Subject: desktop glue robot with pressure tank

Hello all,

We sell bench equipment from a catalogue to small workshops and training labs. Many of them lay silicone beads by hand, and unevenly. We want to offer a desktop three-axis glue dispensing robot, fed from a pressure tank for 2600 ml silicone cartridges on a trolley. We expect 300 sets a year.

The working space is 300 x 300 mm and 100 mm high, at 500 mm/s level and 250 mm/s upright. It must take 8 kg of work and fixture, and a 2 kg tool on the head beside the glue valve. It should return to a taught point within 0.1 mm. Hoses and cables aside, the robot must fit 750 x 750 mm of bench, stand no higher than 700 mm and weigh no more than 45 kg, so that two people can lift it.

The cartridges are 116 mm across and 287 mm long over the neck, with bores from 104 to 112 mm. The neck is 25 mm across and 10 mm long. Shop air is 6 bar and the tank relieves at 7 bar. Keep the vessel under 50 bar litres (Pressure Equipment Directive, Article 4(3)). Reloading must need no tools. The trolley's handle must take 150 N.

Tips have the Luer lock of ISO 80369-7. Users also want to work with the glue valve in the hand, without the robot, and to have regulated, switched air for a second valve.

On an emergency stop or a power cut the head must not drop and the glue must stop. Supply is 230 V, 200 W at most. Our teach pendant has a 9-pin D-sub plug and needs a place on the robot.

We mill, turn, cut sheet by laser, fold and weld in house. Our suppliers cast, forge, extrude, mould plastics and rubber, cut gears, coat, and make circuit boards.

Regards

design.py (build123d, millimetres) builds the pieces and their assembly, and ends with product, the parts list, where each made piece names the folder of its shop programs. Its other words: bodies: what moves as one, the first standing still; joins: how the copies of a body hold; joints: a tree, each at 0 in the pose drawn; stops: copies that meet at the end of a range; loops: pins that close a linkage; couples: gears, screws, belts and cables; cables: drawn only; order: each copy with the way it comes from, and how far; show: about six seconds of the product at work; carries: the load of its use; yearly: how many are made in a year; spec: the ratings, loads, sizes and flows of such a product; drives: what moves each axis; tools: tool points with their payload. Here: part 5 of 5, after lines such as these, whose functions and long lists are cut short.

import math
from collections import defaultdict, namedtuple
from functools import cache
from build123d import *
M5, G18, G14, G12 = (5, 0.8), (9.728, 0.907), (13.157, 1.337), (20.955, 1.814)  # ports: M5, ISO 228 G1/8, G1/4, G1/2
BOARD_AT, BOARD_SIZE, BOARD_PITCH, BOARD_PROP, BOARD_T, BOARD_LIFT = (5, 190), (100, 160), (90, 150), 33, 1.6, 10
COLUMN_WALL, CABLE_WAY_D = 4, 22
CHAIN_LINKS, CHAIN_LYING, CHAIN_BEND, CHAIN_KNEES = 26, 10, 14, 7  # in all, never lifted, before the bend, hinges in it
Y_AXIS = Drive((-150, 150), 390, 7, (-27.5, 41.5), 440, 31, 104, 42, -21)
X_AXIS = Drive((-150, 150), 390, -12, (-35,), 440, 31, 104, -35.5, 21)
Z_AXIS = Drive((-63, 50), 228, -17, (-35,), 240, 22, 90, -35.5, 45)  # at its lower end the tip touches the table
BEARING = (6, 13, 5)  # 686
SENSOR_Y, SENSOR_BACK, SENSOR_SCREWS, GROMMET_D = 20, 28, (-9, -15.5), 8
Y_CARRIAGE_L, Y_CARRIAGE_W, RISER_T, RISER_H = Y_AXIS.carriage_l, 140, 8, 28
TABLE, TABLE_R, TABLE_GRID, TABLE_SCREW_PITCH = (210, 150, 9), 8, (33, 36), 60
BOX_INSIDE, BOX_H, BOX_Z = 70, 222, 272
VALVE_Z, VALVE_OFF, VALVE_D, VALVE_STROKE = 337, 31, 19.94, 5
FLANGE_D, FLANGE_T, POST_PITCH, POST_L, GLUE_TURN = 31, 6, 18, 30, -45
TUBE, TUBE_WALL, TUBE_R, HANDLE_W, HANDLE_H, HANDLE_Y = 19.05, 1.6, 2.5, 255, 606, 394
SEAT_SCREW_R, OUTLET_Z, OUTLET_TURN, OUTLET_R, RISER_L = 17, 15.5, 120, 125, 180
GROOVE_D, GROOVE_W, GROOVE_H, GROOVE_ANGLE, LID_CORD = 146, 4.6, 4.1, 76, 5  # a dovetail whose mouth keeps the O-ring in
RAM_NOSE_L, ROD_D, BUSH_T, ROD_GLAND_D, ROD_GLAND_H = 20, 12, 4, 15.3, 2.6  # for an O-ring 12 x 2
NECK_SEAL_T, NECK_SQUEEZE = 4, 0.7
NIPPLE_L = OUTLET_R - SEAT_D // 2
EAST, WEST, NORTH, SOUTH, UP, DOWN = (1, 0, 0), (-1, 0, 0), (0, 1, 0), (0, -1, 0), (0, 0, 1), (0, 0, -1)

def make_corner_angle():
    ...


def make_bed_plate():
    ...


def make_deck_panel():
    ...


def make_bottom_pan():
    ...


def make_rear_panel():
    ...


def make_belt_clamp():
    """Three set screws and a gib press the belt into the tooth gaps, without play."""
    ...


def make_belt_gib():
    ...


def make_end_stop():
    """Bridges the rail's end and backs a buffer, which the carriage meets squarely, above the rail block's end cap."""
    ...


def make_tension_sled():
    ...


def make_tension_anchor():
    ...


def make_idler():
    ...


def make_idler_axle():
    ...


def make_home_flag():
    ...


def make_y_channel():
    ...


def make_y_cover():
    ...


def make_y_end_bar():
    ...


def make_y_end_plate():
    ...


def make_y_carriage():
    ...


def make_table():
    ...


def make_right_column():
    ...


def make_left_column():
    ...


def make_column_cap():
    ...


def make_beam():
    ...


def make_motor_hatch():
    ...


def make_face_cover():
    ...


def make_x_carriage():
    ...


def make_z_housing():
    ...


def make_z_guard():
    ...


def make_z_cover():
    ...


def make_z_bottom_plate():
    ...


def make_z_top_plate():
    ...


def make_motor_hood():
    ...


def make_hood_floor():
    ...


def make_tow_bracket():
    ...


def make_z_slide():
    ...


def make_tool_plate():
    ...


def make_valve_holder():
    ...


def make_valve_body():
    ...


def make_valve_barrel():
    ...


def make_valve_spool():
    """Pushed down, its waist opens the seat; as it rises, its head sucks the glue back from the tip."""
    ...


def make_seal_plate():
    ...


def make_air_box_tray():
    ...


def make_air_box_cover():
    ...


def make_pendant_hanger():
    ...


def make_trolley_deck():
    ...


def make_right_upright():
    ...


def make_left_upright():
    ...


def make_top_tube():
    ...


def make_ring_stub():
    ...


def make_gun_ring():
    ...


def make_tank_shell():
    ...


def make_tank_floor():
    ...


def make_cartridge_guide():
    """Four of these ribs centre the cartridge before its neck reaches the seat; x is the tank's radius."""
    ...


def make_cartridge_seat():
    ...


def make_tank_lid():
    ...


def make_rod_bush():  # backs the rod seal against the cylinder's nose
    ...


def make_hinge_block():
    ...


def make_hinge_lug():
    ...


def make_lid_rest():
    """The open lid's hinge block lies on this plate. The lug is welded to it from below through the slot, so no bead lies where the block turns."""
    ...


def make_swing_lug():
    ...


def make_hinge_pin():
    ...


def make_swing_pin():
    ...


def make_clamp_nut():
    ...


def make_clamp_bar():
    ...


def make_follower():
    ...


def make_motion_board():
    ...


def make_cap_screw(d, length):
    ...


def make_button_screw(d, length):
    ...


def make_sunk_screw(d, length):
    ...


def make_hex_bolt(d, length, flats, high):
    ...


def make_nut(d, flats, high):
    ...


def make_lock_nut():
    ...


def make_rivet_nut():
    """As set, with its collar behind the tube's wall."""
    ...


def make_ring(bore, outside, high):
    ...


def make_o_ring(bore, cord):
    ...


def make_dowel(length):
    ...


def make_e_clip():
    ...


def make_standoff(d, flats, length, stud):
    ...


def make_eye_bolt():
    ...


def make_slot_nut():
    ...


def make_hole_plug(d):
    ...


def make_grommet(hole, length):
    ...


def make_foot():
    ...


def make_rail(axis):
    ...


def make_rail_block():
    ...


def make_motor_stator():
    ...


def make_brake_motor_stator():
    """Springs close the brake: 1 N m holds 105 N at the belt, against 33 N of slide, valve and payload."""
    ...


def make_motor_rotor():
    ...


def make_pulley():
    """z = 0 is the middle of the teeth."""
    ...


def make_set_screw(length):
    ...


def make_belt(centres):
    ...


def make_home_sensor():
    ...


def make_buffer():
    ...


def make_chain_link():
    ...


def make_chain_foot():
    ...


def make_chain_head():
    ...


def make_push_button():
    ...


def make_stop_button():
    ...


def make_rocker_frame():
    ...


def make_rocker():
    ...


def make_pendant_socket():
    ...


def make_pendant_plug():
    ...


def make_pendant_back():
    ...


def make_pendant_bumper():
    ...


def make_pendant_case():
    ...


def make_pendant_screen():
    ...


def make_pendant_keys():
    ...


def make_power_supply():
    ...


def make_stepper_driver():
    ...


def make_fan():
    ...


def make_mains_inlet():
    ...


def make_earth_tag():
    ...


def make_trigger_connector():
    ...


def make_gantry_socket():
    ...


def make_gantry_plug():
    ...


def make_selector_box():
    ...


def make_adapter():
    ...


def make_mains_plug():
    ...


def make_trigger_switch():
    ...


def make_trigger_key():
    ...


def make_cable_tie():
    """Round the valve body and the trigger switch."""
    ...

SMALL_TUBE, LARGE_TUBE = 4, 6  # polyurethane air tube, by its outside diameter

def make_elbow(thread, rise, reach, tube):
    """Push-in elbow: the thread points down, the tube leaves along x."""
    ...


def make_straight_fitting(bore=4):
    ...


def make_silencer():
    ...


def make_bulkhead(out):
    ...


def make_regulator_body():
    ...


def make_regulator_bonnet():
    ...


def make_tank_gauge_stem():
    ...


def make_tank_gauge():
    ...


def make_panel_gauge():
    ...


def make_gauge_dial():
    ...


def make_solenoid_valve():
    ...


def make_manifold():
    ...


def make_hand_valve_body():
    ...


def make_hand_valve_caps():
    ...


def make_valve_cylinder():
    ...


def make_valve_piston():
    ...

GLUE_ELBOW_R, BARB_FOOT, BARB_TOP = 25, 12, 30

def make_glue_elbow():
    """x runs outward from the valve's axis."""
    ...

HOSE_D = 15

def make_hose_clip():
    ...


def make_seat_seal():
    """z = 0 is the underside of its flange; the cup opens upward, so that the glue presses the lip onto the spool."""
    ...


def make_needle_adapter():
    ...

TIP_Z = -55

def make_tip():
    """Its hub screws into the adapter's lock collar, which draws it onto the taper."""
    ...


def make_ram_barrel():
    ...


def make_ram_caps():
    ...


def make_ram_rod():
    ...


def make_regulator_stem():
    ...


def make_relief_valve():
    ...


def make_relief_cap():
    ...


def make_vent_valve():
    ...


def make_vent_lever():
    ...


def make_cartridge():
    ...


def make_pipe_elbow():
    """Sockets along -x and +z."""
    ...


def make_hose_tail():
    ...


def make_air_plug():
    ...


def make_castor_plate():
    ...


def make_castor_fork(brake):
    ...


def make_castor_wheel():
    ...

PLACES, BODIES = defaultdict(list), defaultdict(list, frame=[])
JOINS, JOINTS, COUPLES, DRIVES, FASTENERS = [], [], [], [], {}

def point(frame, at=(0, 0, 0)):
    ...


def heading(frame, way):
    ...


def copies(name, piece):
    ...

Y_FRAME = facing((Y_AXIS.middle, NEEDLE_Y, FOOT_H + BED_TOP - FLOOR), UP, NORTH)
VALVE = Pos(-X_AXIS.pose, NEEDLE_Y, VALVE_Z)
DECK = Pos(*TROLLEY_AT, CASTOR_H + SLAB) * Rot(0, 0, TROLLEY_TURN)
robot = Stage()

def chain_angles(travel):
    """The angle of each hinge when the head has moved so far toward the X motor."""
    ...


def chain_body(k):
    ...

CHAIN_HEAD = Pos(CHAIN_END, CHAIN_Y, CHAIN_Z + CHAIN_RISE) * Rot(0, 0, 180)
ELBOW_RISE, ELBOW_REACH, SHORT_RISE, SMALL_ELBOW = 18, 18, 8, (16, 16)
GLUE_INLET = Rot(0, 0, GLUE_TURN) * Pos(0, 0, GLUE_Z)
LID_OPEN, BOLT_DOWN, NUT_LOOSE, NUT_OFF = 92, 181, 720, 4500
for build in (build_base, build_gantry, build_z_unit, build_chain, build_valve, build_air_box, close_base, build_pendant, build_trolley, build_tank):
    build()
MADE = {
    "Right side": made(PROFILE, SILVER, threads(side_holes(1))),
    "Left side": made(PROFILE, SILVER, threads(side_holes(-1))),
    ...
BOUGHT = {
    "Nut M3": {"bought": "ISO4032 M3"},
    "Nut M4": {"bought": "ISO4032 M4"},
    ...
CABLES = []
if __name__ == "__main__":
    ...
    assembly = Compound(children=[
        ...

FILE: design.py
        *copies("Corner angle", make_corner_angle()),  # Corner angle
        *copies("Bed plate", make_bed_plate()),  # Bed plate
        *copies("Deck panel", make_deck_panel()),  # Deck panel
        *copies("Bottom pan", make_bottom_pan()),  # Bottom pan
        *copies("Rear panel", make_rear_panel()),  # Rear panel
        *copies("Belt clamp", make_belt_clamp()),  # Belt clamp
        *copies("Belt gib", make_belt_gib()),  # Belt gib
        *copies("End stop", make_end_stop()),  # End stop
        *copies("Tension sled", make_tension_sled()),  # Tension sled
        *copies("Tension anchor", make_tension_anchor()),  # Tension anchor
        *copies("Idler", make_idler()),  # Idler
        *copies("Idler axle", make_idler_axle()),  # Idler axle
        *copies("Home flag", make_home_flag()),  # Home flag
        *copies("Y channel", make_y_channel()),  # Y channel
        *copies("Y cover", make_y_cover()),  # Y cover
        *copies("Y end bar", make_y_end_bar()),  # Y end bar
        *copies("Y end plate", make_y_end_plate()),  # Y end plate
        *copies("Y carriage", make_y_carriage()),  # Y carriage
        *copies("Table", make_table()),  # Table
        *copies("Right column", make_right_column()),  # Right column
        *copies("Left column", make_left_column()),  # Left column
        *copies("Column cap", make_column_cap()),  # Column cap
        *copies("Beam", make_beam()),  # Beam
        *copies("Motor hatch", make_motor_hatch()),  # Motor hatch
        *copies("Face cover", make_face_cover()),  # Face cover
        *copies("X carriage", make_x_carriage()),  # X carriage
        *copies("Z housing", make_z_housing()),  # Z housing
        *copies("Z cover", make_z_cover()),  # Z cover
        *copies("Z guard", make_z_guard()),  # Z guard
        *copies("Z bottom plate", make_z_bottom_plate()),  # Z bottom plate
        *copies("Z top plate", make_z_top_plate()),  # Z top plate
        *copies("Motor hood", make_motor_hood()),  # Motor hood
        *copies("Hood floor", make_hood_floor()),  # Hood floor
        *copies("Tow bracket", make_tow_bracket()),  # Tow bracket
        *copies("Z slide", make_z_slide()),  # Z slide
        *copies("Tool plate", make_tool_plate()),  # Tool plate
        *copies("Valve holder", make_valve_holder()),  # Valve holder
        *copies("Valve body", make_valve_body()),  # Valve body
        *copies("Valve barrel", make_valve_barrel()),  # Valve barrel
        *copies("Valve spool", make_valve_spool()),  # Valve spool
        *copies("Seal plate", make_seal_plate()),  # Seal plate
        *copies("Air box tray", make_air_box_tray()),  # Air box tray
        *copies("Air box cover", make_air_box_cover()),  # Air box cover
        *copies("Pendant hanger", make_pendant_hanger()),  # Pendant hanger
        *copies("Trolley deck", make_trolley_deck()),  # Trolley deck
        *copies("Right upright", make_right_upright()),  # Right upright
        *copies("Left upright", make_left_upright()),  # Left upright
        *copies("Top tube", make_top_tube()),  # Top tube
        *copies("Ring stub", make_ring_stub()),  # Ring stub
        *copies("Gun ring", make_gun_ring()),  # Gun ring
        *copies("Tank shell", make_tank_shell()),  # Tank shell
        *copies("Tank floor", make_tank_floor()),  # Tank floor
        *copies("Cartridge guide", make_cartridge_guide()),  # Cartridge guide
        *copies("Cartridge seat", make_cartridge_seat()),  # Cartridge seat
        *copies("Hinge lug", make_hinge_lug()),  # Hinge lug
        *copies("Lid rest", make_lid_rest()),  # Lid rest
        *copies("Swing lug", make_swing_lug()),  # Swing lug
        *copies("Tank lid", make_tank_lid()),  # Tank lid
        *copies("Hinge block", make_hinge_block()),  # Hinge block
        *copies("Hinge pin", make_hinge_pin()),  # Hinge pin
        *copies("Swing pin", make_swing_pin()),  # Swing pin
        *copies("Clamp nut", make_clamp_nut()),  # Clamp nut
        *copies("Clamp bar", make_clamp_bar()),  # Clamp bar
        *copies("Rod bush", make_rod_bush()),  # Rod bush
        *copies("Follower", make_follower()),  # Follower
        *copies("Motion board", make_motion_board()),  # Motion board
        *copies("Nut M3", make_nut(3, 5.5, 2.4)),  # Nut M3
        *copies("Nut M4", make_nut(4, 7, 3.2)),  # Nut M4
        *copies("Lock nut M5", make_lock_nut()),  # Lock nut M5
        *copies("Rivet nut", make_rivet_nut()),  # Rivet nut
        *copies("Toothed washer", make_ring(4.3, 8, 0.5)),  # Toothed washer
        *copies("Grommet", make_grommet(GROMMET_D, 8)),  # Grommet
        *copies("Large grommet", make_grommet(CABLE_WAY_D, 8)),  # Large grommet
        *copies("Cable sleeve", make_grommet(CABLE_WAY_D, 25)),  # Cable sleeve
        *copies("Washer M5", make_ring(5.3, 10, 1)),  # Washer M5
        *copies("Washer M8", make_ring(8.4, 16, 1.6)),  # Washer M8
        *copies("E-clip", make_e_clip()),  # E-clip
        *copies("Dowel 4x8", make_dowel(8)),  # Dowel 4x8
        *copies("Dowel 4x12", make_dowel(12)),  # Dowel 4x12
        *copies("Bearing inner ring", make_ring(BEARING[0], 8.2, BEARING[2])),  # Bearing inner ring
        *copies("Bearing outer ring", make_ring(8.6, *BEARING[1:])),  # Bearing outer ring
        *copies("Spool seal", make_o_ring(4.8, 1.9)),  # Spool seal
        *copies("Seat seal", make_seat_seal()),  # Seat seal
        *copies("Barrel seal", make_o_ring(12, 1.5)),  # Barrel seal
        *copies("Rod seal", make_o_ring(ROD_D, 2)),  # Rod seal
        *copies("Lid seal", make_o_ring(GROOVE_D - LID_CORD, LID_CORD)),  # Lid seal
        *copies("Neck seal", make_ring(18, 25.6, NECK_SEAL_T)),  # Neck seal
        *copies("Slot nut", make_slot_nut()),  # Slot nut
        *copies("Eye bolt", make_eye_bolt()),  # Eye bolt
        *copies("Board standoff", make_nut(3, 5.5, BOARD_LIFT)),  # Board standoff
        *copies("Valve post", make_standoff(3, 5.5, POST_L, 8)),  # Valve post
        *copies("Box standoff", make_standoff(4, 7, BOX_INSIDE, 6)),  # Box standoff
        *copies("Hole plug 12", make_hole_plug(12)),  # Hole plug 12
        *copies("Hole plug 10", make_hole_plug(10)),  # Hole plug 10
        *copies("Foot", make_foot()),  # Foot
        *copies("Rail 440", make_rail(X_AXIS)),  # Rail 440
        *copies("Rail 240", make_rail(Z_AXIS)),  # Rail 240
        *copies("Rail block 440", make_rail_block()),  # Rail block 440
        *copies("Rail block 240", make_rail_block()),  # Rail block 240
        *copies("Motor stator", make_motor_stator()),  # Motor stator
        *copies("Motor rotor", make_motor_rotor()),  # Motor rotor
        *copies("Brake motor stator", make_brake_motor_stator()),  # Brake motor stator
        *copies("Brake motor rotor", make_motor_rotor()),  # Brake motor rotor
        *copies("Motor pulley", make_pulley()),  # Motor pulley
        *copies("Belt 840", make_belt(X_AXIS.centres)),  # Belt 840
        *copies("Belt 516", make_belt(Z_AXIS.centres)),  # Belt 516
        *copies("Home sensor", make_home_sensor()),  # Home sensor
        *copies("Buffer", make_buffer()),  # Buffer
        *copies("Chain link", make_chain_link()),  # Chain link
        *copies("Chain foot", make_chain_foot()),  # Chain foot
        *copies("Chain head", make_chain_head()),  # Chain head
        *copies("Push button", make_push_button()),  # Push button
        *copies("Button nut", make_nut(19, 22, 3)),  # Button nut
        *copies("Stop button", make_stop_button()),  # Stop button
        *copies("Stop collar", make_ring(16.2, 40, 1)),  # Stop collar
        *copies("Stop nut", make_nut(16, 19, 3)),  # Stop nut
        *copies("Mains switch", make_rocker_frame()),  # Mains switch
        *copies("Mains rocker", make_rocker()),  # Mains rocker
        *copies("Pendant socket", make_pendant_socket()),  # Pendant socket
        *copies("Pendant plug", make_pendant_plug()),  # Pendant plug
        *copies("Pendant back", make_pendant_back()),  # Pendant back
        *copies("Pendant bumper", make_pendant_bumper()),  # Pendant bumper
        *copies("Pendant case", make_pendant_case()),  # Pendant case
        *copies("Pendant screen", make_pendant_screen()),  # Pendant screen
        *copies("Pendant keys", make_pendant_keys()),  # Pendant keys
        *copies("Power supply", make_power_supply()),  # Power supply
        *copies("Stepper driver", make_stepper_driver()),  # Stepper driver
        *copies("Fan", make_fan()),  # Fan
        *copies("Mains inlet", make_mains_inlet()),  # Mains inlet
        *copies("Earth tag", make_earth_tag()),  # Earth tag
        *copies("Trigger connector", make_trigger_connector()),  # Trigger connector
        *copies("Panel nut M12", make_nut(12, 15, 3)),  # Panel nut M12
        *copies("Gantry socket", make_gantry_socket()),  # Gantry socket
        *copies("Gantry plug", make_gantry_plug()),  # Gantry plug
        *copies("Selector box", make_selector_box()),  # Selector box
        *copies("Mains adapter", make_adapter()),  # Mains adapter
        *copies("Mains plug", make_mains_plug()),  # Mains plug
        *copies("Trigger switch", make_trigger_switch()),  # Trigger switch
        *copies("Trigger key", make_trigger_key()),  # Trigger key
        *copies("Cable tie", make_cable_tie()),  # Cable tie
        *copies("Elbow M5", make_elbow(M5, *SMALL_ELBOW, SMALL_TUBE)),  # Elbow M5
        *copies("Elbow G1_8", make_elbow(G18, ELBOW_RISE, ELBOW_REACH, LARGE_TUBE)),  # Elbow G1_8
        *copies("Short elbow", make_elbow(G18, SHORT_RISE, ELBOW_REACH, LARGE_TUBE)),  # Short elbow
        *copies("Small elbow G1_8", make_elbow(G18, ELBOW_RISE, ELBOW_REACH, SMALL_TUBE)),  # Small elbow G1_8
        *copies("Small short elbow", make_elbow(G18, SHORT_RISE, ELBOW_REACH, SMALL_TUBE)),  # Small short elbow
        *copies("Elbow G1_4", make_elbow(G14, ELBOW_RISE, ELBOW_REACH, SMALL_TUBE)),  # Elbow G1_4
        *copies("Straight fitting", make_straight_fitting()),  # Straight fitting
        *copies("Restrictor fitting", make_straight_fitting(0.6)),  # Restrictor fitting
        *copies("Silencer", make_silencer()),  # Silencer
        *copies("Bulkhead", make_bulkhead(14)),  # Bulkhead
        *copies("Outlet bulkhead", make_bulkhead(24)),  # Outlet bulkhead
        *copies("Regulator body", make_regulator_body()),  # Regulator body
        *copies("Regulator bonnet", make_regulator_bonnet()),  # Regulator bonnet
        *copies("Tank regulator body", make_regulator_body()),  # Tank regulator body
        *copies("Tank regulator bonnet", make_regulator_bonnet()),  # Tank regulator bonnet
        *copies("Regulator nut", make_ring(30, 37, 8)),  # Regulator nut
        *copies("Tank gauge", make_tank_gauge()),  # Tank gauge
        *copies("Tank gauge stem", make_tank_gauge_stem()),  # Tank gauge stem
        *copies("Tank gauge dial", make_gauge_dial()),  # Tank gauge dial
        *copies("Panel gauge", make_panel_gauge()),  # Panel gauge
        *copies("Panel gauge dial", make_gauge_dial()),  # Panel gauge dial
        *copies("Gauge nut", make_ring(41, 48, 5)),  # Gauge nut
        *copies("Solenoid valve", make_solenoid_valve()),  # Solenoid valve
        *copies("Manifold", make_manifold()),  # Manifold
        *copies("Hand valve body", make_hand_valve_body()),  # Hand valve body
        *copies("Hand valve caps", make_hand_valve_caps()),  # Hand valve caps
        *copies("Valve cylinder", make_valve_cylinder()),  # Valve cylinder
        *copies("Valve piston", make_valve_piston()),  # Valve piston
        *copies("Glue elbow", make_glue_elbow()),  # Glue elbow
        *copies("Hose end", make_ring(9.5, HOSE_D, BARB_TOP - BARB_FOOT)),  # Hose end
        *copies("Hose clip", make_hose_clip()),  # Hose clip
        *copies("Needle adapter", make_needle_adapter()),  # Needle adapter
        *copies("Dispensing tip", make_tip()),  # Dispensing tip
        *copies("Ram barrel", make_ram_barrel()),  # Ram barrel
        *copies("Ram caps", make_ram_caps()),  # Ram caps
        *copies("Ram rod", make_ram_rod()),  # Ram rod
        *copies("Regulator stem", make_regulator_stem()),  # Regulator stem
        *copies("Relief valve", make_relief_valve()),  # Relief valve

        *copies("Relief cap", make_relief_cap()),  # Relief cap
        *copies("Vent valve", make_vent_valve()),  # Vent valve
        *copies("Vent lever", make_vent_lever()),  # Vent lever
        *copies("Cartridge", make_cartridge()),  # Cartridge
        *copies("Outlet nipple", make_ring(15, G12[0], NIPPLE_L)),  # Outlet nipple
        *copies("Riser pipe", make_ring(15, G12[0], RISER_L)),  # Riser pipe
        *copies("Pipe elbow", make_pipe_elbow()),  # Pipe elbow
        *copies("Hose tail", make_hose_tail()),  # Hose tail
        *copies("Air plug", make_air_plug()),  # Air plug
        *copies("Castor plate", make_castor_plate()),  # Castor plate
        *copies("Castor fork", make_castor_fork(False)),  # Castor fork
        *copies("Castor wheel", make_castor_wheel()),  # Castor wheel
        *copies("Brake castor plate", make_castor_plate()),  # Brake castor plate
        *copies("Brake castor fork", make_castor_fork(True)),  # Brake castor fork
        *copies("Brake castor wheel", make_castor_wheel()),  # Brake castor wheel
        *copies("Button screw M3x6", make_button_screw(3, 6)),  # Button screw M3x6
        *copies("Button screw M3x8", make_button_screw(3, 8)),  # Button screw M3x8
        *copies("Button screw M3x10", make_button_screw(3, 10)),  # Button screw M3x10
        *copies("Button screw M4x6", make_button_screw(4, 6)),  # Button screw M4x6
        *copies("Button screw M4x8", make_button_screw(4, 8)),  # Button screw M4x8
        *copies("Button screw M4x10", make_button_screw(4, 10)),  # Button screw M4x10
        *copies("Button screw M4x16", make_button_screw(4, 16)),  # Button screw M4x16
        *copies("Button screw M5x8", make_button_screw(5, 8)),  # Button screw M5x8
        *copies("Button screw M5x12", make_button_screw(5, 12)),  # Button screw M5x12
        *copies("Cap screw M3x14", make_cap_screw(3, 14)),  # Cap screw M3x14
        *copies("Cap screw M3x18", make_cap_screw(3, 18)),  # Cap screw M3x18
        *copies("Cap screw M3x25", make_cap_screw(3, 25)),  # Cap screw M3x25
        *copies("Cap screw M3x30", make_cap_screw(3, 30)),  # Cap screw M3x30
        *copies("Cap screw M3x40", make_cap_screw(3, 40)),  # Cap screw M3x40
        *copies("Cap screw M4x10", make_cap_screw(4, 10)),  # Cap screw M4x10
        *copies("Cap screw M4x12", make_cap_screw(4, 12)),  # Cap screw M4x12
        *copies("Cap screw M4x16", make_cap_screw(4, 16)),  # Cap screw M4x16
        *copies("Cap screw M4x20", make_cap_screw(4, 20)),  # Cap screw M4x20
        *copies("Cap screw M4x22", make_cap_screw(4, 22)),  # Cap screw M4x22
        *copies("Cap screw M4x25", make_cap_screw(4, 25)),  # Cap screw M4x25
        *copies("Cap screw M4x30", make_cap_screw(4, 30)),  # Cap screw M4x30
        *copies("Cap screw M5x16", make_cap_screw(5, 16)),  # Cap screw M5x16
        *copies("Cap screw M5x20", make_cap_screw(5, 20)),  # Cap screw M5x20
        *copies("Cap screw M6x12", make_cap_screw(6, 12)),  # Cap screw M6x12
        *copies("Cap screw M6x20", make_cap_screw(6, 20)),  # Cap screw M6x20
        *copies("Countersunk screw M3x10", make_sunk_screw(3, 10)),  # Countersunk screw M3x10
        *copies("Countersunk screw M3x12", make_sunk_screw(3, 12)),  # Countersunk screw M3x12
        *copies("Countersunk screw M3x14", make_sunk_screw(3, 14)),  # Countersunk screw M3x14
        *copies("Countersunk screw M4x12", make_sunk_screw(4, 12)),  # Countersunk screw M4x12
        *copies("Countersunk screw M4x16", make_sunk_screw(4, 16)),  # Countersunk screw M4x16
        *copies("Hexagon bolt M8x35", make_hex_bolt(8, 35, 13, 5.3)),  # Hexagon bolt M8x35
        *copies("Set screw M3x3", make_set_screw(3)),  # Set screw M3x3
        *copies("Set screw M3x4", make_set_screw(4)),  # Set screw M3x4
    ])


def pose(x=0, y=0, z=0, valve=0):
    chain = {chain_body(k): round(now - drawn, 3) for k, (now, drawn) in enumerate(zip(chain_angles(x), chain_angles(0))) if k >= CHAIN_LYING and k - CHAIN_BEND not in (3, 5)}
    return {"X": x, "Y": y, "Z": z, "valve": valve, **chain}


BEAD = [(40, 0), (40, 60), (0, 60), (-40, 60), (-80, 60), (-80, -40), (-40, -40), (0, -40), (40, -40), (40, 0)]
WORK_Z = Z_AXIS.travel[0] - Z_AXIS.pose + 0.8  # the tip runs its own bore above the table

product = {
    "name": "Desktop three-axis glue dispensing robot with a 2600 ml pressure tank",
    "yearly": 300,
    "pieces": {**{name: {"folder": name.lower().replace(" ", "_"), **entry} for name, entry in MADE.items()}, **BOUGHT, **FASTENERS},
    "bodies": {**BODIES, "frame": []},
    "joins": JOINS,
    "joints": JOINTS,
    "stops": [{"joint": "lid", "at": LID_OPEN, "between": ["Hinge block-1", "Lid rest-1"]}],
    "loops": [{"between": [chain_body(CHAIN_LINKS - 1), "head"], "at": point(CHAIN_HEAD), "axis": list(NORTH)}],
    "couples": COUPLES,
    "drives": DRIVES,
    "tools": [{"on": "Dispensing tip-1", "at": point(VALVE, (0, 0, TIP_Z)), "payload_kg": 2},
              {"on": "Table-1", "at": point(Y_FRAME, (Y_AXIS.pose, Y_AXIS.middle, RISER_H + TABLE[2])), "payload_kg": 8}],
    # 230 V, 2 A: fused inlet > double-pole rocker switch > power supply.
    # Earth: inlet > stud on the rear panel > power supply with the pan, and console. The trolley carries only 24 V; its adapter is class II.
    # 24 V, 14.6 A: power supply > motion board (10 A fuse) > 5 V regulator, and a 1.1 A fuse > fan, three home sensors, pendant and two stop loops.
    # 24 V for the drives, 6.3 A at peak: two relays in series > three drivers (4.2 A). The first charges the drivers through 22 ohms before the second closes.
    # Stop button: one contact breaks the first relay's coil and both solenoid valves (0.25 A), the other the second relay's coil and the Z brake (0.33 A).
    # The controller reads both loops and the drives' voltage: it stops the steps, drops the brake under 21 V, and won't start on a welded relay.
    # Without power the brake holds Z, the gun's solenoid valve springs back and the glue valve shuts; the tank stays under pressure until it is vented.
    # 5 V, 0.2 A: the board's regulator > controller, push buttons and the drivers' step inputs.
    # Each driver feeds its motor (2.8 A) by a four-core cable: Y in the base, X through the gantry's plug and the left column, Z on through the chain.
    # The leads of the home sensors and the brake go the same ways. The air box's valve hangs on the board's air output. There are no encoders.
    # The selector box switches both poles of the gun's valve: to the board's trigger output at the rear panel, or for hand use to adapter and trigger switch.
    # The leads' plugs and insulated receptacles, and the ties that hold them in the base and at both ends of the chain, aren't drawn
    "cables": CABLES,
    "order": robot.steps,
    "show": [{"move": pose(40), "seconds": 0.4, "steady": True},
             {"move": pose(40, 0, WORK_Z), "seconds": 0.7},
             *[{"move": pose(x, y, WORK_Z, VALVE_STROKE), "seconds": 0.4, "steady": True} for x, y in BEAD],
             {"move": pose(40, -125), "seconds": 1},
             {"move": pose(), "seconds": 0.6, "steady": True}],
    "carries": [{"on": ["Table-1"], "newtons": 80}],
    "spec": {"grams": 57500,
             "volts": 230, "watts": 200,
             "loads": [{"in": "Tank shell-1", "bar": 7}, {"on": "Top tube-1", "newtons": 150, "way": heading(DECK, SOUTH), "at": point(DECK, (0, HANDLE_Y, HANDLE_H))}],
             "flows": [{"of": "silicone glue", "bar": 6, "in": point(VALVE * GLUE_INLET, (GLUE_ELBOW_R, 0, BARB_TOP - 3)), "out": point(VALVE, (0, 0, -30)),
                        "open": {"valve": VALVE_STROKE}, "shut": {"valve": 0}, "bore": 0.8}]}}
